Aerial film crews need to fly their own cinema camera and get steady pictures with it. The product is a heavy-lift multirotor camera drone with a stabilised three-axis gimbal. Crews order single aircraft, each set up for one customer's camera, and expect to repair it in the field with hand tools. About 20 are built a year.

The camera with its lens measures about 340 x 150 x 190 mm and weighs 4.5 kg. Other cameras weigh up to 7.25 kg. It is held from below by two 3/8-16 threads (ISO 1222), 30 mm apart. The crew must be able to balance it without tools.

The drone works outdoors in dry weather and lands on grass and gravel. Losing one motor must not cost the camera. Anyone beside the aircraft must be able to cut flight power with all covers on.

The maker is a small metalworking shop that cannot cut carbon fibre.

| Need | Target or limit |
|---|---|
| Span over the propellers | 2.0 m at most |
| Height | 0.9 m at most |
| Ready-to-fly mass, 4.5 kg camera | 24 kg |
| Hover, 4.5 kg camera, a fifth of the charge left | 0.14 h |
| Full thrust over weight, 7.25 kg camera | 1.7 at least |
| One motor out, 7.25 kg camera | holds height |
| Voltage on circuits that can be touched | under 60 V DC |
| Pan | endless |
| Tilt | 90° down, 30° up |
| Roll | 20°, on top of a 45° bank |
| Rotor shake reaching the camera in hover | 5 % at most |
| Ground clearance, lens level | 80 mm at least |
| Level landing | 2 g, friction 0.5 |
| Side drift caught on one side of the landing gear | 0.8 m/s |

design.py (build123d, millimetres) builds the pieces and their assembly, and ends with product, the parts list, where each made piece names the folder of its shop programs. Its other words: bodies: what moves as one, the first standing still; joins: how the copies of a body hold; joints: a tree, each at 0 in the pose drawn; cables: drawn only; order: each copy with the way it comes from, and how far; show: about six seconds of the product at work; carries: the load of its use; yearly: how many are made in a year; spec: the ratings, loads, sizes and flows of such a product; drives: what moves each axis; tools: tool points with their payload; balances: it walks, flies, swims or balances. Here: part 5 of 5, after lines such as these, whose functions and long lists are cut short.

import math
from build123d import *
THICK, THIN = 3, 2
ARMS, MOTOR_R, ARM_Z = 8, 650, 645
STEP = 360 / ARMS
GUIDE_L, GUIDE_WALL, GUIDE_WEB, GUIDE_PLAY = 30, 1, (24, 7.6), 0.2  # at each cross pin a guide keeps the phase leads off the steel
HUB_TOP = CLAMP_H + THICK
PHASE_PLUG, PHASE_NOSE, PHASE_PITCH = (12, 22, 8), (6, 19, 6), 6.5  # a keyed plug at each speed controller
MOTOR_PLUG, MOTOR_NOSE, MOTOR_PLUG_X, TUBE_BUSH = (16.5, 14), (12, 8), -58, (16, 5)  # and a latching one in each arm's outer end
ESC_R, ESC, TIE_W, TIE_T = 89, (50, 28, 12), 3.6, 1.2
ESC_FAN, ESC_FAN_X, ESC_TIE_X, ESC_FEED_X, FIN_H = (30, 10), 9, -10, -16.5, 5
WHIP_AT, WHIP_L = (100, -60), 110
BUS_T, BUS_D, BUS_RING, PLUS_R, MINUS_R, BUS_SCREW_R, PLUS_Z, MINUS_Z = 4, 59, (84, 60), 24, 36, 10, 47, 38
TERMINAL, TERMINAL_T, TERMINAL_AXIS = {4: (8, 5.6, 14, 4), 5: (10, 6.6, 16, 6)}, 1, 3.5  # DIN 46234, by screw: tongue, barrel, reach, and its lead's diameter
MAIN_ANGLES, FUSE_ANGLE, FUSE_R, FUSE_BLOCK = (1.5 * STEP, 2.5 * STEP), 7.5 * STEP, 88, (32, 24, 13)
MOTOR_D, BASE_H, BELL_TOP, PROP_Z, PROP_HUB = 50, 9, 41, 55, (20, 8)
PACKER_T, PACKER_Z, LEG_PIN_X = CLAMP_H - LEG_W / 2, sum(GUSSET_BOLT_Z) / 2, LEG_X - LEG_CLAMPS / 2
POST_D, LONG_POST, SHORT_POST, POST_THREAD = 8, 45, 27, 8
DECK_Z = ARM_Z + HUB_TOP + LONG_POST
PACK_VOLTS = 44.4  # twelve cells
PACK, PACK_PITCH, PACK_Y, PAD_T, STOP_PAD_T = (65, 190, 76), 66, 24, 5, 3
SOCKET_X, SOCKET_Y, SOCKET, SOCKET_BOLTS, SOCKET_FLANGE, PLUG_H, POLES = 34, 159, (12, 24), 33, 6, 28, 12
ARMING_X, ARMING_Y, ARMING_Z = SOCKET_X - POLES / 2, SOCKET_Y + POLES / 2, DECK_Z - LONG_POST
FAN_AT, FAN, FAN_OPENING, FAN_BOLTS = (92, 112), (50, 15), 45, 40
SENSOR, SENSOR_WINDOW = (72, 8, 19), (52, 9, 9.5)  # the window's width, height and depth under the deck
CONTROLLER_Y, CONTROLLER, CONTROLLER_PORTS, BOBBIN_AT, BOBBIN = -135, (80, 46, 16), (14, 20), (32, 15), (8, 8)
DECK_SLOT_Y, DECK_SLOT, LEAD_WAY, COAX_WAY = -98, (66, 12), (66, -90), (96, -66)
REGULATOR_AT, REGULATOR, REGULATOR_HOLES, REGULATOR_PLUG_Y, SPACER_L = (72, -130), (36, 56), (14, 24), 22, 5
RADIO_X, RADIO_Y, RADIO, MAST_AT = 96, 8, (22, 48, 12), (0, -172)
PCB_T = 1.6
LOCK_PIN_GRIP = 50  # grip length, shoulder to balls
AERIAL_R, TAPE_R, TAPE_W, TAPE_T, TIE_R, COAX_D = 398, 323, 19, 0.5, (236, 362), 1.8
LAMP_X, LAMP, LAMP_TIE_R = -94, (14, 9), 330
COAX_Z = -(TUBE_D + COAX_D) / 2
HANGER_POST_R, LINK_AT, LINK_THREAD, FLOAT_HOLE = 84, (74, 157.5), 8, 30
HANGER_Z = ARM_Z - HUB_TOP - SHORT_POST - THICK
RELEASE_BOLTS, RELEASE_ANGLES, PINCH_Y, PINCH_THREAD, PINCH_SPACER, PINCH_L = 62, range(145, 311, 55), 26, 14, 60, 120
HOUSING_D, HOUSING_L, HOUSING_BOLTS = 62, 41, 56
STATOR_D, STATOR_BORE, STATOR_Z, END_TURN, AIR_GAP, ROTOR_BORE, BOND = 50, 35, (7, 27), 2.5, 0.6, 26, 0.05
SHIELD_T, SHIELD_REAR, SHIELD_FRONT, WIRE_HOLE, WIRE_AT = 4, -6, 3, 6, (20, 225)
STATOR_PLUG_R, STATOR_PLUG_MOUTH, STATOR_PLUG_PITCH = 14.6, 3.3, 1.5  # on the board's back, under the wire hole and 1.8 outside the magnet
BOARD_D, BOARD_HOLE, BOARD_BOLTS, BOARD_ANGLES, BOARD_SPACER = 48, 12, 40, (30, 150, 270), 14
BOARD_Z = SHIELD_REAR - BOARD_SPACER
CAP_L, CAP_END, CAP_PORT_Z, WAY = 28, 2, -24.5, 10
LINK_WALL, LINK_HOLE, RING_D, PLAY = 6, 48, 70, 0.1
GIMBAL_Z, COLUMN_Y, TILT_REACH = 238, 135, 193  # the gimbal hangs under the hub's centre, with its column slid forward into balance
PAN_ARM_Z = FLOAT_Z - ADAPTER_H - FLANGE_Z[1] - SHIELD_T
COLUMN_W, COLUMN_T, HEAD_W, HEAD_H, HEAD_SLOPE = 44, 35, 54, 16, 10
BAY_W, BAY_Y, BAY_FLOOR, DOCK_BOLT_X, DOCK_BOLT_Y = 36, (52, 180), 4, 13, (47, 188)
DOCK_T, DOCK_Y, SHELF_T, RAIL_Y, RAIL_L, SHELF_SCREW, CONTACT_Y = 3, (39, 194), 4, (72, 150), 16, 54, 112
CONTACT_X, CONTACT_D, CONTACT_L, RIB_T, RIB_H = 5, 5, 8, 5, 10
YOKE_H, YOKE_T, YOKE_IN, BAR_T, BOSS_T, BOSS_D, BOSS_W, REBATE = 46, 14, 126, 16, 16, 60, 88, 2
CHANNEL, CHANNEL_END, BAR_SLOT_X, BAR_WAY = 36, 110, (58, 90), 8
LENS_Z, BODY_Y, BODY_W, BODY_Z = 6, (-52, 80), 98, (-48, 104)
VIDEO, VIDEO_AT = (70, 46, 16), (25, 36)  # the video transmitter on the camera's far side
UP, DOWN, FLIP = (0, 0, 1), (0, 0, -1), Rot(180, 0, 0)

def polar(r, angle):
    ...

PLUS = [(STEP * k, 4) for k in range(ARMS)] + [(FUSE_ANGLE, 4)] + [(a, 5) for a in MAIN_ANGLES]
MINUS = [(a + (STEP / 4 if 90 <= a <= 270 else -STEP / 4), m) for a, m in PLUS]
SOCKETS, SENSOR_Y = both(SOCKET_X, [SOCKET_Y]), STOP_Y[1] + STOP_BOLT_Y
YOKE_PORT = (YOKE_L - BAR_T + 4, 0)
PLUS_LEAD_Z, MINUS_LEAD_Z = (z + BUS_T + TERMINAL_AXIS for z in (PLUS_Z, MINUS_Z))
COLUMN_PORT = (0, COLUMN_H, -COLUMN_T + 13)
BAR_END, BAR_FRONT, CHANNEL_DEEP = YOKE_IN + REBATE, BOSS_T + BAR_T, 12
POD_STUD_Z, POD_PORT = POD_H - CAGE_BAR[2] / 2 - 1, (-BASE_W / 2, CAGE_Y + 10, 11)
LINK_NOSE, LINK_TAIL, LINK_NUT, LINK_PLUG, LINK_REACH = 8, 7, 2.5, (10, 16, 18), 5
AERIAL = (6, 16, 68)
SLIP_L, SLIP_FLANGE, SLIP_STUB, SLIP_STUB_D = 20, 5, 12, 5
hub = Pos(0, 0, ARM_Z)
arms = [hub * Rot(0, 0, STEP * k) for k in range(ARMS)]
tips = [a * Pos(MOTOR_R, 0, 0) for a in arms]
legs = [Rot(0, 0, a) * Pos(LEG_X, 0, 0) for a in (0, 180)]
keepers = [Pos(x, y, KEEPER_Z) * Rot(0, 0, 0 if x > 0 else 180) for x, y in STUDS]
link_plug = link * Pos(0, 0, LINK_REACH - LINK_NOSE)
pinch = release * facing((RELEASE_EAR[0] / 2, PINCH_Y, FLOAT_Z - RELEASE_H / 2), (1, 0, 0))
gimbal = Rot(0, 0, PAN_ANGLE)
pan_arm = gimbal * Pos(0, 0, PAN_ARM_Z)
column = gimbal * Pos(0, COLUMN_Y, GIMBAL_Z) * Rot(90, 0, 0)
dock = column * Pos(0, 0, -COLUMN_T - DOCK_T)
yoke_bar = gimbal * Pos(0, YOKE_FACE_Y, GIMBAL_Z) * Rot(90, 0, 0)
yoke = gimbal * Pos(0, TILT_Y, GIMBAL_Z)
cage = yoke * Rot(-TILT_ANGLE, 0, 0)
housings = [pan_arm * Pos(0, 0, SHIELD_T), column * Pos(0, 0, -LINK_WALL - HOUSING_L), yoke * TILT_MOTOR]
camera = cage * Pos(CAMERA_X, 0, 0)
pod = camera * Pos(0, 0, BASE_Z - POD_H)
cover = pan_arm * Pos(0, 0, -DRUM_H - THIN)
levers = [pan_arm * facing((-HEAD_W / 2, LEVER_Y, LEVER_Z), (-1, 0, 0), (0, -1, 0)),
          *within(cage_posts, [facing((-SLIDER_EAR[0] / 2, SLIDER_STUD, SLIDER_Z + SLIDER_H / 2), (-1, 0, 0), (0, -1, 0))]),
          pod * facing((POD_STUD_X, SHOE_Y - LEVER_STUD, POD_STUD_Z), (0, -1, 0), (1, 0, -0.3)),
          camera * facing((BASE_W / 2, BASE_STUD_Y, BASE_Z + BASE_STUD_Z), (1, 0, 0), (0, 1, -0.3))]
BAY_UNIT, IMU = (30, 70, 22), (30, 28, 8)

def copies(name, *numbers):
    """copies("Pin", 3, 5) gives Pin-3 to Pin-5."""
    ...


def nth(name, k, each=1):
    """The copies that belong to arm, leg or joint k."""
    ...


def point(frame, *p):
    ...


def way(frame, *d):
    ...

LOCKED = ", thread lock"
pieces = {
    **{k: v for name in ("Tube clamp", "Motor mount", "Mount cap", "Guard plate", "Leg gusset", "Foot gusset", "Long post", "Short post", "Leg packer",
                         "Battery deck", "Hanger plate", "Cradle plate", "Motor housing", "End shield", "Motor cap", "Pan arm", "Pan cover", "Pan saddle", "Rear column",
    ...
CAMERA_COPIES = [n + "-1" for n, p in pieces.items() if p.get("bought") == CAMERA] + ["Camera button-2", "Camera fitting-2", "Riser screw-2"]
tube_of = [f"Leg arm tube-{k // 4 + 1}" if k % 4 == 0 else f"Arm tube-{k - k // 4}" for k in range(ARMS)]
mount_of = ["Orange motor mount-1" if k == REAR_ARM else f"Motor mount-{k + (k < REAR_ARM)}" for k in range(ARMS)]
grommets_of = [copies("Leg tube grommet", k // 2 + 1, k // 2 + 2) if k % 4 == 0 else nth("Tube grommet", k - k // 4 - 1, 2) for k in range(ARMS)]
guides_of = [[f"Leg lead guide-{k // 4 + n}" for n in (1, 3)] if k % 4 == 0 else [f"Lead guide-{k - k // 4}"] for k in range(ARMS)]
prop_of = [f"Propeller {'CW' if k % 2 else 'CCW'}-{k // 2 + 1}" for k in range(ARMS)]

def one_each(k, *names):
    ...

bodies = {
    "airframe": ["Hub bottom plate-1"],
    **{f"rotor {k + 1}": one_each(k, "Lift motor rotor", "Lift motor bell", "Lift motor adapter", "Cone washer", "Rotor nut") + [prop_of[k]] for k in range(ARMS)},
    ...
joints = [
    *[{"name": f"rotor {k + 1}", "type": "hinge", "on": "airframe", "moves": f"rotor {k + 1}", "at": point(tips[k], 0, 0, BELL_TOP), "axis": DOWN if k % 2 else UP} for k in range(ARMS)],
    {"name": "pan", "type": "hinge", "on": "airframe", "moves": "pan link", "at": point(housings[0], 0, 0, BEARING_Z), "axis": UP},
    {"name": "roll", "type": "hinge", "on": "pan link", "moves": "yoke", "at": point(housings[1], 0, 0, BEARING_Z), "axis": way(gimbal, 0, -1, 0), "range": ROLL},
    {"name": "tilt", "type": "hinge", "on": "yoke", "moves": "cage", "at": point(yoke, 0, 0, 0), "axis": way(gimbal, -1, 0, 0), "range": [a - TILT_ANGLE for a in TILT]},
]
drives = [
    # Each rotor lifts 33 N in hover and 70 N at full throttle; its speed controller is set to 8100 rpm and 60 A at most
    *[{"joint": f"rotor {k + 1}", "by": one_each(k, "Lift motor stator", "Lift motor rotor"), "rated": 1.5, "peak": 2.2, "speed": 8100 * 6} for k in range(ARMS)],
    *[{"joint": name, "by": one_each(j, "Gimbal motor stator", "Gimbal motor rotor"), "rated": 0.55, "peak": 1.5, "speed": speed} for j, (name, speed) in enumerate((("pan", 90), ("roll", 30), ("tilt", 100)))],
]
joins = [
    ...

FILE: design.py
    ["Stop pin-1", "Rear column-1", "press"], ["Stop buffer-1", "Stop pin-1", "press"], ["Stop pin-2", "Tilt idler bracket-1", "press"], ["Idler axle-1", "Tilt idler bracket-1", "press"],
    ["Idler bearing outer ring-1", "Yoke idler arm-1", "press"], ["Idler bearing inner ring-1", "Idler axle-1", "press"],
    ["Slip ring coupling-1", "Motor shaft-1", "press"], ["Slip ring rotor-1", "Slip ring coupling-1", "press"],
    *[one_each(k, "Post clamp", "Cage post") + ["clamp"] for k in range(2)],
    *[[c, "Camera body-1", "press"] for c in copies("Camera button", 1, 2) + copies("Camera fitting", 1, 2) + copies("Riser screw", 1, 2)], ["Lens glass-1", "Lens barrel-1", "glue"],  # within the bought camera
]


# ---- Order of assembly. Leads are threaded as their links go together, and get their plugs afterwards; the order leaves them out
def put(what, side=None, travel=20, frame=Location()):
    step = {"put": [what] if isinstance(what, str) else what}
    return {**step, "from": way(frame, *side), "travel": travel} if side else step


def tied(what):
    return {"put": what, "in_place": "tied"}


def group(name, *steps):
    return {"group": name, "steps": list(steps)}


X, Y, BACK_X, BACK_Y = (1, 0, 0), (0, 1, 0), (-1, 0, 0), (0, -1, 0)


def tube_steps(k):
    """The leads are threaded through the guides on the bench, and then get their socket and plug."""
    f, (root, *leg) = arms[k], guides_of[k]
    return [group(f"connector {k + 1}", put(nth("Motor socket", k)), put(grommets_of[k][0], BACK_X, 12, f), put(nth("Motor plug", k), X, 12, f)),
            group(f"tube {k + 1}", put(tube_of[k]), put(root, BACK_X, GUIDE_L, f), *[put(c, X, MOTOR_R - LEG_PIN_X, f) for c in leg], put(f"@connector {k + 1}", X, 45, f), put(grommets_of[k][1], X, 10, f))]


def arm_group(k):
    return group(f"arm {k + 1}", put(mount_of[k]), put(nth("Tube pin", k), DOWN, 10),
                 put(one_each(k, "Lift motor base", "Lift motor stator", "Lift motor rotor", "Lift motor bell", "Lift motor adapter"), UP),
                 put(nth("Motor screw" + LOCKED, k, 4), DOWN), put(nth("Guard plate", k), DOWN), put(nth("Guard screw" + LOCKED, k, 6), DOWN), put(f"@tube {k + 1}", UP, 30),
                 put(nth("Mount cap", k), UP), put(nth("Cap screw" + LOCKED, k, 4), UP))


def leg_steps(k):
    f, n = legs[k], 4 * (ARMS + k)
    return [group(f"foot {k + 1}", put(nth("Upright", k)), put(f"Foot gusset-{2 * k + 1}", X, 20, f),
                  put(f"@skid {k + 1}", DOWN), put(f"Foot gusset-{2 * k + 2}", BACK_X, 20, f), put(nth("Foot bolt", k, 4), X, 30, f), put(nth("Foot nut", k, 4), BACK_X, 20, f)),
            put(copies("Tube clamp", n + 1, n + 2), Y, 20, f), put(copies("Tube clamp", n + 3, n + 4), BACK_Y, 20, f), put(nth("Cross pin", ARMS + k), Y, 40, f),
            put(f"Leg gusset-{2 * k + 1}", Y, 20, f), put(f"Leg gusset-{2 * k + 2}", BACK_Y, 20, f), put(nth("Leg clamp bolt", k, 4), BACK_Y, 50, f),
            put(f"@foot {k + 1}", DOWN, 80), put(nth("Leg packer", k, 2), DOWN, 65), put(nth("Upright bolt", k, 2), BACK_Y, 50, f), put(nth("Upright nut", k, 2) + nth("Leg clamp nut" + LOCKED, k, 4), Y, 20, f)]


def cartridge_steps(j):
    f = housings[j]
    return [group(f"shaft {j + 1}", put(nth("Motor shaft", j)), put(one_each(j, "Front bearing outer ring", "Front bearing inner ring"), DOWN, 60, f)),
            group(f"motor {j + 1}", put(nth("Motor housing", j)), put(one_each(j, "Gimbal motor stator", "Gimbal motor windings"), DOWN, 40, f),
                  put(nth("Wave washer", j), UP, 20, f), put(f"@shaft {j + 1}", UP, 60, f), put(nth("Gimbal motor rotor", j), DOWN, 50, f),
                  put(nth("End shield", j), DOWN, 25, f), put(nth("Wire bush", j), DOWN, 10, f),
                  put(one_each(j, "Rear bearing outer ring", "Rear bearing inner ring"), DOWN, 20, f), put(nth("Tab washer", j), DOWN, 20, f), put(nth("Shaft nut" + LOCKED, j), DOWN, 20, f),
                  put(nth("Encoder magnet", j), DOWN, 10, f), put(nth("Board spacer", j, 3), DOWN, 20, f), put(nth("Encoder and driver board", j), DOWN, 20, f),
                  put(nth("Board screw" + LOCKED, j, 3), DOWN, 20, f),
                  *([put(nth("Motor cap", j - 1), DOWN, 30, f), put(nth("Port bush", j - 1), Y, 10, f), put(nth("Housing screw" + LOCKED, j, 4), DOWN, 40, f)] if j else []))]


def terminal_steps(pole):
    return [put(nth("Ring terminal", pole, ARMS + 1) + nth("Main ring terminal", pole, 2), UP), put(nth("Terminal screw" + LOCKED, pole, ARMS + 1) + nth("Main terminal screw" + LOCKED, pole, 2), UP)]


order = [
    *[step for k in range(ARMS) for step in tube_steps(k)],
    *[arm_group(k) for k in range(ARMS)],
    *[group(f"skid {k + 1}", put(nth("Skid", k)), put(nth("Crush sleeve", k, 2), BACK_X, 20, legs[k])) for k in range(2)],
    group("bus", put("Bus box-1"), put(["Bus disc-1", "Bus ring-1"], UP, 25), put(copies("Bus screw", 1, 5), UP)),
    group("top plate", put("Hub top plate-1"), put("Hub grommet-2", UP), put(copies("Long post", 1, 8), UP), put(copies("Deck screw" + LOCKED, 1, 8), DOWN),
          put(copies("Speed controller", 1, 8) + ["Fuse block-1"], UP), tied(copies("Controller tie", 1, 8))),
    group("flight controller", put("Flight controller-1"), put(copies("Rubber bobbin", 1, 4), DOWN)),
    group("arming plate", put("Arming plate-1"), put("Lock bush-1", UP), put(copies("Arming socket", 1, 2), UP), put(copies("Socket screw" + LOCKED, 5, 8), DOWN), put(copies("Long post", 18, 20), UP),
          put(copies("Arming screw" + LOCKED, 4, 6), DOWN)),
    group("arming plug", put("Arming handle-1"), put(copies("Arming plug", 1, 2), UP)),
    group("deck", put("Battery deck-1"), put("Pack pad-1", UP), put(copies("Pack stop", 1, 2), UP), put(copies("Stop pad", 1, 2) + copies("Deck grommet", 1, 4), UP),
          put(copies("Pack socket", 1, 2), DOWN),
          put("Current sensor-1", DOWN), put(copies("Socket screw" + LOCKED, 1, 4) + copies("Stop screw" + LOCKED, 1, 4), UP), put("@flight controller", UP), put(copies("Regulator spacer", 1, 4), UP),
          put("Regulator board-1", UP), put(copies("Regulator screw", 1, 4), UP), put(copies("Deck nut", 1, 10), DOWN), put(["Receiver-1", "Telemetry radio-1"] + copies("Fan", 1, 2), UP),
          put(copies("Fan screw", 1, 4), UP, 30), put(copies("Fan nut", 1, 4), DOWN), put("@arming plate", DOWN), put(copies("Arming screw" + LOCKED, 1, 3), UP),
          put("Long post-17", UP), put("Deck screw" + LOCKED + "-17", DOWN), put("Satellite unit-1", UP)),
    group("hanger", put("Hanger plate-1"), put("Link socket-1", UP), put("Link nut-1", DOWN), put(copies("Long post", 9, 16), DOWN), put(copies("Cradle screw" + LOCKED, 1, 8), UP),
          put(copies("Rebound stop", 1, 8), DOWN, LONG_POST + 5)),
    *[group(f"keeper {n}", put(f"Canopy keeper-{n}"), put(f"Stud receptacle-{n}", UP)) for n in range(1, 5)],

    group("canopy", put("Canopy-1"), put(copies("Canopy lug", 1, 4), DOWN, 130), put([f"@keeper {n}" for n in range(1, 5)], DOWN, 30)),
    *[step for j in range(3) for step in cartridge_steps(j)],
    group("adapter", put("Gimbal adapter-1"), put("Flange dowel-1", DOWN)),
    group("isolator", put("Cradle plate-1"), *[put([f"Isolator plate-{n}", f"Isolator rubber-{n}", f"Isolator plate-{n + 8}"], UP) for n in range(1, 9)],
          put(copies("Isolator screw" + LOCKED, 1, 8), DOWN), put(copies("Bumper", 1, 8), UP), put("Floating plate-1", UP), put(copies("Floating plate screw" + LOCKED, 1, 8), UP),
          put("Release clamp-1", DOWN), put(copies("Clamp screw" + LOCKED, 1, 4), UP)),
    group("release screw", put("Release screw-1"), put("Release spacer-1", DOWN, PINCH_L + 5, pinch)),
    group("pan cover", put("Pan cover-1"), put(["Slip ring body-1", "Slip ring rotor-1"], UP), put(copies("Slip ring screw", 1, 2), DOWN), put(copies("Slip ring nut", 1, 2), UP)),
    group("saddle", put("Pan saddle-1"), put("Glide pad-1", DOWN, 40)),
    group("dock", put("Battery dock-1"), put(copies("Dock contact", 1, 2), UP, 20, dock)),
    group("yoke bar", put("Yoke bar-1"), put("Flange dowel-2", DOWN, 20, yoke_bar)),
    group("column", put("Rear column-1"), put(["Stop pin-1", "Column screw" + LOCKED + "-1"], UP, 20, column), put("Stop buffer-1", UP, 20, column),
          put("@motor 2", DOWN, 50, column), put(nth("Seat screw" + LOCKED, 0, 4), UP, 20, column), put("Gimbal controller-1", DOWN, 40, column),
          put("@dock", DOWN, 20, column), put(copies("Dock screw" + LOCKED, 1, 4), DOWN, 20, column), put("Glide pad-2", UP)),
    group("drive bracket", put("Tilt drive bracket-1"), put("Flange dowel-3", X, 20, cage)),
    group("motor arm", put("Yoke motor arm-1"), put("Arm bush-1", X, 15, cage), put("@motor 3", X, 30, cage), put(nth("Seat screw" + LOCKED, 1, 4), BACK_X, 20, cage), put("@drive bracket", BACK_X, 20, cage),
          put(nth("Flange screw" + LOCKED, 1, 4), BACK_X, 40, cage)),
    group("idler bracket", put("Tilt idler bracket-1"), put(["Idler axle-1", "Stop pin-2"], BACK_X, 20, cage)),
    group("idler arm", put("Yoke idler arm-1"), put("Arm bush-2", BACK_X, 15, cage),
          put(["Idler bearing outer ring-1", "Idler bearing inner ring-1"], X, 20, cage), put("@idler bracket", X, 20, cage)),
    group("base", put("Camera base-1"), put("Plate jaw-1", X, 20, cage), put("Locking lever-5", UP, 25, levers[4])),
    *[group(f"post clamp {n}", put(f"Post clamp-{n}"), put(f"Locking lever-{n + 1}", UP, 25, levers[n])) for n in (1, 2)],
    group("cage", put("Sensor pod-1"), put("Wedge shoe-1", UP, 20, cage), put("Locking lever-4", UP, 25, levers[3]), put("Cage bar-1", UP, 20, cage), put("@base", UP, 20, cage),
          put(copies("Pod screw" + LOCKED, 1, 4), DOWN, 55, cage), put("Inertial sensor-1", DOWN, 20, cage), put("Pod lid-1", DOWN, 20, cage), put(copies("Lid screw" + LOCKED, 1, 2), DOWN, 20, cage),
          put(["@post clamp 1", "@post clamp 2"], DOWN, 30, cage), put(copies("Bar screw" + LOCKED, 1, 4), DOWN, 30, cage), put(copies("Cage post", 1, 2), UP, 60, cage),
          put(copies("Post cap", 1, 2), DOWN, 20, cage)),
    group("camera", put(CAMERA_COPIES), put("Video transmitter-1", X, 20, cage), put("Camera plate-1", DOWN, 20, cage), put(copies("Camera screw", 1, 2), DOWN, 30, cage)),
    group("plunger", put(["Plunger body-1", "Plunger pin-1"]), put("Plunger nut-1", UP, 25, cage)),
    group("gimbal", put("Pan arm-1"), put("End plug-1", Y, 10, gimbal), put("@motor 1", UP, 30), put(nth("Housing screw" + LOCKED, 0, 4), DOWN, 60), put("Slip ring coupling-1", DOWN, 40),
          put("@pan cover", DOWN, 40), put(copies("Cover screw" + LOCKED, 1, 3), DOWN), put("Slide nut-1", DOWN, 30), put("@saddle", UP, 40), put("Locking lever-1", UP, 25, levers[0]),
          put("@column", DOWN, 20), put(copies("Saddle screw" + LOCKED, 1, 4), UP, 50),
          put("@yoke bar", BACK_Y, 20, gimbal), put(nth("Flange screw" + LOCKED, 0, 4), BACK_Y, 40, gimbal), put("@motor arm", X, 20, gimbal), put(nth("Yoke screw" + LOCKED, 0, 2), X, 25, gimbal),
          put("@idler arm", BACK_X, 20, gimbal), put(nth("Yoke screw" + LOCKED, 1, 2), BACK_X, 25, gimbal), put("@cage", DOWN, 50, cage), put(copies("Post screw" + LOCKED, 1, 2), BACK_Y, 35, cage),
          put("@adapter", UP), put(copies("Adapter screw" + LOCKED, 1, 4), UP, 40)),
    # The hub's bolts stand up from the bench as studs and locate every clamp. The arms slide into the closed hub and are pinned before the nuts are tightened
    put("Hub bottom plate-1"), put("Hub grommet-1", UP), put(copies("Hub bolt", 1, 32), DOWN, 50),
    *[put([f"Tube clamp-{4 * k + n}" for k in range(ARMS) for n in pair], UP, 45) for pair in ((1, 2), (3, 4))], put("@top plate", UP), put(copies("Hub nut", 1, 32), UP),
    *[put(f"@arm {k + 1}", X, 90, arms[k]) for k in range(ARMS)], put(copies("Cross pin", 1, ARMS), DOWN, 40),
    # Each arm's plug goes ahead of it through the clamps, is picked out of the hub's opening and pushed into its controller; only then does the bus box cover the opening
    *[{"put": nth("Phase plug", k), "path": [[-8 * v for v in way(arms[k], *X)], [0, 0, 40]]} for k in range(ARMS)], put("@bus", UP, 50), put(copies("Box screw" + LOCKED, 1, 3), UP, 45),
    put(copies("Short post", 1, 4), DOWN), put(copies("Hanger screw" + LOCKED, 1, 4), UP, 50), put("Whip aerial-1", DOWN), {"put": ["Aerial nut-1"], "path": [[0, 0, 8], [50, -20, 0]]},
    *leg_steps(0), *leg_steps(1),
    put("Arm aerial-1", BACK_X), put("Status lamp-1", DOWN), tied(["Aerial tie-1", "Lead tape-1", "Lead tie-1"] + copies("Arm tie", 1, 2)),
    *terminal_steps(0), *terminal_steps(1), put("Bus lid-1", UP), put(copies("Bus screw", 6, 8), UP),
    put("@deck", UP, 70), put(copies("Deck screw" + LOCKED, 9, 16), UP), put("@hanger", DOWN), put(copies("Hanger screw" + LOCKED, 5, 8), DOWN, 60),
    put("@isolator", DOWN, 40), put(copies("Cradle screw" + LOCKED, 9, 16), DOWN),
    put("@gimbal", DOWN, 40), put("@release screw", UP, 70, pinch), {"put": ["Link plug-1"], "path": [[0, 0, -LINK_REACH - 0.3], [-70, 0, 0]]},
    put("@camera", BACK_Y, 190, cage), put("@plunger", DOWN, 25, cage),
    {"put": ["Gimbal battery-1"], "path": [[0, 0, RAIL_L + 1.5], [20 * v for v in way(gimbal, *Y)]]}, put("Thumb screw-1", DOWN),
    put(copies("Flight battery", 1, 2), UP, 30), tied(copies("Pack strap", 1, 2)), put(copies("Pack plug", 1, 2), UP), put("@canopy", UP, 190),
    *[{**put(nth("Canopy stud", k), DOWN, 40), "turn": {"at": point(p, 0, 0, 0), "axis": UP, "angle": 90}} for k, p in enumerate(keepers)],
    put(prop_of, UP, 40), put(copies("Cone washer", 1, 8), UP, 30), put(copies("Rotor nut", 1, 8), UP, 30),
    {"put": ["@arming plug"], "path": [[0, 0, -50], [0, MOTOR_R - ARMING_Y, 0]]}, put(one_each(0, "Lock pin", "Lock pin handle", "Lock pin button"), DOWN, LOCK_PIN_GRIP + 10),
]


# ---- Cables
def cable(d, finish, *stretches):
    """Each stretch is a body, a frame and corner points in it; the corners are bent at 3.3 diameters."""
    corners = [(body, (frame * Pos(*p)).position) for body, frame, points in stretches for p in points]
    ways = [(b[1] - a[1]).normalized() for a, b in zip(corners, corners[1:])]
    through = [(*corners[0], ways[0])]
    for (body, p), u, v in zip(corners[1:], ways, ways[1:]):
        half = math.radians(u.get_angle(v)) / 2
        reach = 3.3 * d * math.tan(half)
        apex = [(body, p + (v - u).normalized() * reach * math.tan(half / 2), (u + v).normalized())] if half > 0.4 else []
        through += [(body, p - u * reach, u), *apex, (body, p + v * reach, v)]
    through.append((*corners[-1], ways[-1]))
    through = [t for t, after in zip(through, through[1:]) if (after[1] - t[1]).length > 1] + through[-1:]
    return {"d": d, "finish": finish + " rubber", "through": [[body, [round(c, 2) for c in p], [round(c, 4) for c in u]] for body, p, u in through]}


def wire(d, finish, *points, frame=hub):
    return cable(d, finish, ("airframe", frame, points))


def phase_lead(arm, lane, pole, side, turn_r):
    """From the motor's socket through the guides' channels, coiled between them for 45 mm of slack, and up through the hub's opening to its plug."""
    coil = [(COIL_X + COIL_STEP * n, *polar(LANE_R + (0 < n < COIL_QUARTERS), lane + 90 * n)) for n in range(COIL_QUARTERS, -1, -1)]
    socket_x, plug_y, plug_z = MOTOR_R + MOTOR_PLUG_X - MOTOR_PLUG[1], side * PHASE_PITCH, HUB_TOP + ESC[2] / 2
    return wire(PHASE_D, "black", *[(x, *polar(POLE_R, pole)) for x in (socket_x, socket_x - 20)], (socket_x - 60, *coil[0][1:]), *coil, (turn_r, *coil[-1][1:]), (turn_r, plug_y, plug_z),
                (ESC_R - ESC[0] / 2 - PHASE_PLUG[0], plug_y, plug_z), frame=arm)


def motor_lead(tip, pole, side):
    """From the motor to its plug."""
    motor, plug = -MOTOR_D / 2 + 0.3, MOTOR_PLUG_X + MOTOR_PLUG[1]
    return wire(PHASE_D, "black", *[(x, side * LEAD_OUT, LEAD_OUT) for x in (motor, motor - 4)], *[(x, *polar(POLE_R, pole)) for x in (plug + 4, plug)], frame=tip)


def from_bus(pole, n, r, *onward):
    """From terminal n of a pole straight out through the box's wall to radius r, and on."""
    colour, terminals, at_r, z = pole
    angle, m = terminals[n]
    return wire(TERMINAL[m][3], colour, (*polar(at_r + TERMINAL[m][2], angle), z), (*polar(r, angle), z), *onward)


def beside(n, r, y, z):
    """A point y to that side of plus terminal n on which its minus lies."""
    return tuple(Vector(r, math.copysign(y, MINUS[n][0] - PLUS[n][0]), z).rotate(Axis.Z, PLUS[n][0]))


def from_fuses(y, higher=0):
    """Up from an outlet of the fuse block."""
    return [tuple(Vector(FUSE_R - 5, y, z).rotate(Axis.Z, FUSE_ANGLE)) for z in (FUSE_TOP, AUX_Z + higher)]


def stator_lead(n):
    """Lead n of three phases and two for the thermistor: down through the bush, out toward the cap's wall, and round into the mouth of its plug."""
    (dr, dy), y, z = polar(1.3, (216, 288, 0, 72, 144)[n]), (n - 2) * STATOR_PLUG_PITCH, BOARD_Z + 1
    points = [(WIRE_AT[0] + dr, dy, STATOR_Z[0] - END_TURN), (WIRE_AT[0] + dr, dy, SHIELD_REAR - 2), (BOARD_D / 2 - 1, y, z + 5.5), (BOARD_D / 2 - 1, y, z), (STATOR_PLUG_R + STATOR_PLUG_MOUTH, y, z)]
    return [tuple(Vector(p).rotate(Axis.Z, WIRE_AT[1])) for p in points]


def up_the_left(dx, dy, z, top):
    """Up through the deck's left grommet."""
    return [(dx - LEAD_WAY[0], LEAD_WAY[1] + dy, z), (dx - LEAD_WAY[0], LEAD_WAY[1] + dy, top)]


def controller_port(i, j):
    """Down into a socket on top of the flight controller."""
    x, y = i * CONTROLLER_PORTS[0], CONTROLLER_Y + j * CONTROLLER_PORTS[1] / 2
    return [(x, y, CONTROLLER_TOP + 12), (x, y, CONTROLLER_TOP - 4)]


def throttle_lead(k):
    """From speed controller k round the hub under the deck, and up through the slot."""
    first = (STEP * k + 90) % 360 - 90
    steps = round(abs(first - (-90 if first <= 90 else 270)) / STEP)
    side, r = (1 if first <= 90 else -1), 106 - 2.5 * steps
    x, out = side * (35 - 7 * steps) if steps else 0, ESC_R + ESC[0] / 2
    turn = [(*polar(r, first - side * a), RING_Z) for a in range(0, round(STEP * steps) - 25, 15)]
    start = [(*polar(out, first), ESC_TOP - 5), (*polar(out + 6, first), ESC_TOP - 5), (*polar(out + 6, first), RING_Z)]
    return wire(1.6, "white", *start, *turn, (x, DECK_SLOT_Y, RING_Z), (x, DECK_SLOT_Y, CONTROLLER_TOP - 8), (x, CONTROLLER_Y + CONTROLLER[1] / 2, CONTROLLER_TOP - 8))


def past_roll_motor(x, z):
    """In the column's frame: from the gimbal controller down the bay, back over the roll motor and in at its cap."""
    return [(x, sum(BAY_Y) / 2 - BAY_UNIT[1] / 2, -23), (x, 72, -23), (x, 56, -29), (x, 36.5, -29), (x, 36.5, z - LINK_WALL - HOUSING_L)]


def down_the_column(x):
    """In the pan arm's frame: along its bore, round a slack loop for the slide, and through the column's head to the gimbal controller."""
    y = COLUMN_Y - COLUMN_PORT[2]
    return [(x, 100, -8), (x, y + 24, -8), (x, y + 24, -25.4), (x, y, -25.4), (x, y, GIMBAL_Z + sum(BAY_Y) / 2 + BAY_UNIT[1] / 2 - PAN_ARM_Z)]


DECK, ESC_TOP, FUSE_TOP, FEED_R = DECK_Z - ARM_Z, HUB_TOP + ESC[2], HUB_TOP + FUSE_BLOCK[2], ESC_R + ESC_FEED_X
PHASE_D, LANE_R, POLE_R, LEAD_OUT, COIL_X, COIL_STEP, COIL_QUARTERS = 3.2, 6, 3.6, 4.3, 100, 14, 19
# Each phase: its angle in the root's guide and in the motor's connector, its side at the controller and at the motor, and the radius at which it turns up in the hub
PHASES = [(180, 90, -1, 0, 32), (23, 330, 1, 1, 32), (-23, 210, 0, -1, 28)]
RING_Z, SIGNAL_Z, AUX_Z, MAIN_DIP, LOW_RUN, ARMING_TOP = 60, 54, 50, 38, 30, ARMING_Z + SOCKET_FLANGE - ARM_Z
CONTROLLER_TOP, RADIO_Z, REGULATOR_TOP = DECK + THIN + BOBBIN[1] + CONTROLLER[2], DECK + THIN + RADIO[2] / 2, DECK + THIN + SPACER_L + PCB_T
RED, BLACK = ("red", PLUS, PLUS_R, PLUS_LEAD_Z), ("black", MINUS, MINUS_R, MINUS_LEAD_Z)
POLE, MAINS, RADIO_END = [("black", -1), ("red", 1)], [(ARMS + 1, 1), (ARMS + 2, -1)], RADIO_Y - RADIO[1] / 2
PLUG_R, PLUG_Z, PASS_Z = 21, BOARD_Z - 4, BOARD_Z - 8
ARM_PORT_Y, TILT_PLUG_X = YOKE_PORT[0], YOKE_IN + LINK_WALL + HOUSING_L - PLUG_Z

# Flight rail, 44.4 V from two 8 Ah packs in parallel: 97 A in hover, 340 A at full throttle. Each pack has its plug, and two 8 AWG leads with ring terminals to the bus;
#   its plus passes an arming plug and the current sensor. The red handle that hangs under the canopy's rear rim pulls both arming plugs: it is the cut-off,
#   goes in last, and is locked by a ball lock pin that closes only when it is home. Like all flight packs these have no protection board,
#   and the rail has no fuse, for either would drop the aircraft; the flight controller warns of low voltage and high current.
# Lift motors 1 to 8: one 80 A (100 A peak) speed controller each, with its own fan, fed from the bus by 12 AWG; three 14 AWG phase leads run in each arm,
#   with a keyed connector at each end; the motor's one draws out of the tube on the leads' slack. A throttle lead goes to each from the flight controller. They have no brake and no encoder.
# Fuse block, fed from the bus by 12 AWG: 1 A for the two deck fans, which draw outside air up into the canopy, and 3 A for the regulator board.
# Avionics rail, 5 V 3 A from the regulator board, which also reports the packs' voltage: flight controller, and through it the satellite unit,
#   receiver, telemetry radio, current sensor and the status lamp, which is lit while the rail is live; 1.1 A in all. Receiver and radio reach their aerials by coaxial leads.
# Gimbal rail, 36 V 7.5 A peak from the 14.8 V gimbal battery, which its button switches on, through the gimbal controller's 20 A fuse and converter:
#   one four-core lead (supply and CAN) to each of the pan, roll and tilt boards and to the inertial sensor. Each board carries its joint's encoder and
#   a three-phase driver that cuts off at 2.5 A or when the winding is hot, with three leads to the stator (13 ohms, 0.6 N m an ampere) and two to its thermistor.
#   Commands come from the flight controller through the link plug, and cross the endless pan joint by the slip ring.
# The camera runs on its own battery module, which also feeds the video transmitter; a second lead carries the video signal and the record trigger.
# Leads drawn singly to the lamp, sensors, radios and boards have their supply, return and signal cores in one sheath.
# The aircraft is stopped by radio disarm and by the arming handle; it has no stop button.
cables = [
    *[phase_lead(a, lane, pole, side, r) for a in arms for lane, pole, side, _, r in PHASES],
    *[motor_lead(t, pole, side) for t in tips for _, pole, _, side, _ in PHASES],
    *[from_bus(pole, k, FEED_R, beside(k, FEED_R, y, ESC_TOP)) for k in range(ARMS) for pole, y in ((RED, 0), (BLACK, 9))],
    *[from_bus(pole, ARMS, FUSE_R - 11, beside(ARMS, FUSE_R - 11, y, FUSE_TOP)) for pole, y in ((RED, 0), (BLACK, 8))],
    *[throttle_lead(k) for k in range(ARMS)],
    *[wire(6, colour, (x, PACK_Y + PACK[1] / 2, DECK + 56 + 6 * s), (x, y + s * POLES / 2, DECK + 56 + 6 * s), (x, y + s * POLES / 2, DECK + PLUG_H)) for x, y in SOCKETS for colour, s in POLE],
    *[wire(6, "red", (x, ARMING_Y, DECK - SOCKET_FLANGE), (x, ARMING_Y, ARMING_TOP)) for x, y in SOCKETS],
    *[from_bus(RED, n, 64, *[(s * (SOCKET_X - POLES), y, z) for y, z in ((100, PLUS_LEAD_Z), (ARMING_Y, PLUS_LEAD_Z), (ARMING_Y, ARMING_TOP))]) for n, s in MAINS],
    *[from_bus(BLACK, n, 68, *[(s * SOCKET_X, y, z) for y, z in ((85, MINUS_LEAD_Z), (118, MAIN_DIP), (ARMING_Y - POLES, MAIN_DIP), (ARMING_Y - POLES, DECK - SOCKET_FLANGE))]) for n, s in MAINS],
    *[wire(2, colour, *from_fuses(1.5 * s - 5.5, s), (LEAD_WAY[0] + 2 * s, LEAD_WAY[1], AUX_Z + s), (LEAD_WAY[0] + 2 * s, LEAD_WAY[1], REGULATOR_TOP + 18),
           (REGULATOR_AT[0] + 1.25 * s, REGULATOR_AT[1] + REGULATOR_PLUG_Y, REGULATOR_TOP + 18), (REGULATOR_AT[0] + 1.25 * s, REGULATOR_AT[1] + REGULATOR_PLUG_Y, REGULATOR_TOP)) for colour, s in POLE],
    *[wire(1.4, colour, *from_fuses(y - s, s), *[(*p, AUX_Z + s) for p in run], *[(x + s, FAN_AT[1], z) for z in (AUX_Z + s, DECK + THIN)])
      for y, x, run in ((8, FAN_AT[0], [(FAN_AT[0], 30)]), (4, -FAN_AT[0], [(77, 60), (56, FAN_AT[1])])) for colour, s in POLE],
    wire(3, "grey", (REGULATOR_AT[0], REGULATOR_AT[1] - REGULATOR_PLUG_Y, REGULATOR_TOP), (REGULATOR_AT[0], REGULATOR_AT[1] - REGULATOR_PLUG_Y, CONTROLLER_TOP + 12), *controller_port(2, -1)),
    wire(2, "grey", (-SENSOR[0] / 2, SENSOR_Y, SIGNAL_Z), (-54, SENSOR_Y, SIGNAL_Z), (-78, 100, SIGNAL_Z), (-78, -60, SIGNAL_Z), *up_the_left(0.5, 2.2, SIGNAL_Z, CONTROLLER_TOP + 12), *controller_port(0, 1)),
    wire(COAX_D, "black", (0, MOTOR_R + LAMP_X - LAMP[0] / 2, -21), (0, 500, -21), (0, 440, COAX_Z), (0, 148, COAX_Z), (-24, 134, COAX_Z), (-60, 134, 10), (-70, 124, SIGNAL_Z), (-81, 102, SIGNAL_Z),
         (-81, -62, SIGNAL_Z), *up_the_left(-2.3, -0.5, SIGNAL_Z, CONTROLLER_TOP + 20), (*controller_port(-1, 1)[0][:2], CONTROLLER_TOP + 20), controller_port(-1, 1)[1]),
    *[wire(3, "grey", (s * (RADIO_X - 6), RADIO_END, RADIO_Z), (s * (RADIO_X - 6), -50, RADIO_Z), (s * 80, -100, CONTROLLER_TOP + 14), (s * 50, -125, CONTROLLER_TOP + 12), *controller_port(2 * s, 1))
      for s in (-1, 1)],
    wire(2, "grey", (0, MAST_AT[1] + 17, DECK + THIN + LONG_POST + 4), (0, CONTROLLER_Y - CONTROLLER_PORTS[1] / 2, DECK + THIN + LONG_POST + 4), controller_port(0, -1)[1]),
    wire(COAX_D, "black", (RADIO_X, RADIO_END, RADIO_Z), (*COAX_WAY, RADIO_Z), (*COAX_WAY, 46), (112, -76, 46), (112, -76, 4), (*WHIP_AT, 4), (*WHIP_AT, 9 - HUB_TOP)),
    wire(COAX_D, "black", (-RADIO_X, RADIO_END, RADIO_Z), (-COAX_WAY[0], COAX_WAY[1], RADIO_Z), (-COAX_WAY[0], COAX_WAY[1], 46), (-70, -150, 40), (-16, -165, COAX_Z),
         (0, -180, COAX_Z), (0, -TAPE_R - TAPE_W / 2 - 4, COAX_Z), (-24, -352, -12), (-26, -368, 8), (-15.5, -378, 4), (-15.5, AERIAL[1] / 2 - AERIAL_R, 4)),
    wire(2.6, "grey", *controller_port(-2, -1)[::-1], (-58, -128, CONTROLLER_TOP + 2), *up_the_left(1.2, -1.6, 40, CONTROLLER_TOP)[::-1], (*polar(84, 247.5), 38), (*polar(62, 247.5), LOW_RUN),
         (*polar(40, 243), LOW_RUN), (0, 0, LOW_RUN), (0, 0, -29), (*polar(*LINK_AT), -29), (*polar(*LINK_AT), HANGER_Z + THICK + LINK_TAIL - ARM_Z)),
    cable(2.6, "red", ("airframe", link_plug, [(x, 0, LINK_PLUG[0] / 2 - LINK_PLUG[1]) for x in (-LINK_PLUG[2], -LINK_AT[0])]), ("airframe", cover, [(0, 0, THIN + SLIP_L + SLIP_STUB)])),
    cable(2.6, "grey", ("pan link", pan_arm, [(1.5, 6, -26), (1.5, 28, -26), *down_the_column(1.5)])),
    cable(2.6, "black", ("pan link", pan_arm, [(-1.5, PLUG_R, SHIELD_T + PLUG_Z), (-1.5, 45, SHIELD_T + PLUG_Z), *down_the_column(-1.5)])),
    *[cable(2.6, colour, ("pan link", dock, [(s * CONTACT_X, CONTACT_Y, CONTACT_L), (s * CONTACT_X, CONTACT_Y, DOCK_T + COLUMN_T - BAY_FLOOR - BAY_UNIT[2])])) for colour, s in POLE],
    *[cable(3, "black", ("cage", camera, [(BODY_W / 2 + 8, VIDEO_AT[0] + VIDEO[0] / 2, z), (BODY_W / 2 + 8, 100, z), (43, 100, z)])) for z in (VIDEO_AT[1] - 8, VIDEO_AT[1] + 8)],
    cable(2.6, "black", ("pan link", column, past_roll_motor(0, PLUG_Z)), ("pan link", housings[1], [(0, PLUG_R, PLUG_Z)])),
    cable(2.6, "black", ("pan link", column, past_roll_motor(2.7, CAP_PORT_Z)), ("pan link", housings[1], [(1.5, 0, PASS_Z)]), ("yoke", yoke_bar, [(1.5, 0, BAR_FRONT - BAR_WAY / 2)]),
          ("yoke", yoke, [(YOKE_IN + YOKE_T + 10, ARM_PORT_Y, 0), (TILT_PLUG_X, 56, 0), (TILT_PLUG_X, PLUG_R, 0)])),
    cable(2.4, "black", ("pan link", column, past_roll_motor(-2.7, CAP_PORT_Z)), ("pan link", housings[1], [(-1.5, 0, PASS_Z)]), ("yoke", yoke_bar, [(-1.5, 0, BAR_FRONT - BAR_WAY / 2)]),
          ("yoke", yoke, [(-YOKE_IN - YOKE_T - 6, ARM_PORT_Y, 0), (-YOKE_IN - YOKE_T - 3, 128, -12), (-YOKE_IN - YOKE_T - 3, 106, -42), (-YOKE_IN - YOKE_T - 3, 84, -42), (-YOKE_IN - YOKE_T - 3, 60, -10),
                          (-YOKE_IN - YOKE_T - 3, 0, 0)]),
          ("cage", cage, [(-84, 0, 0), (-90, 6, -34), (-104, 28, -50), (-108, 38, -74), (-106, 28, -98), (-96, 4, -114)]),
          ("cage", pod, [(POD_PORT[0] - 22, *POD_PORT[1:]), (-IMU[0] / 2, *POD_PORT[1:])])),
    *[cable(1.2 if n < 3 else 0.8, "yellow", (body, h, stator_lead(n))) for body, h in zip(("pan link", "pan link", "yoke"), housings) for n in range(5)],
]

SPIN = [f"rotor {k + 1}" for k in range(ARMS)]
product = {
    "name": "Heavy-lift octocopter camera drone with three-axis gimbal",
    "yearly": 20,
    "pieces": pieces,
    "bodies": bodies,
    "joins": joins,
    "joints": joints,
    "drives": drives,
    "tools": [{"on": "Camera plate-1", "at": point(cage, 0, 0, 0), "payload_kg": 7.25}],  # the most that the gimbal takes in place of the 4.5 kg camera drawn
    "carries": [{"on": ["Camera plate-1"], "newtons": 71}],
    "balances": True,
    "order": order,
    "cables": cables,
    "show": [{"move": {**{r: 360 * n for r in SPIN}, **pose}, "seconds": 1.5, "steady": True}
             for n, pose in enumerate(({"pan": -60, "tilt": -20}, {"pan": 30, "tilt": -90}, {"pan": 120, "tilt": 25, "roll": 25}, {"pan": 0, "tilt": 0, "roll": -25}), 1)],
    "spec": {"grams": 24000, "volts": PACK_VOLTS, "watts": 4100, "run_hours": 0.14, "use": "drone, outdoor",
             "loads": [{"on": f"Lift motor base-{k + 1}", "newtons": 70, "way": UP, "at": point(tips[k], 0, 0, PROP_Z)} for k in (0, 1)]},  # full thrust on a leg arm and a plain one
}
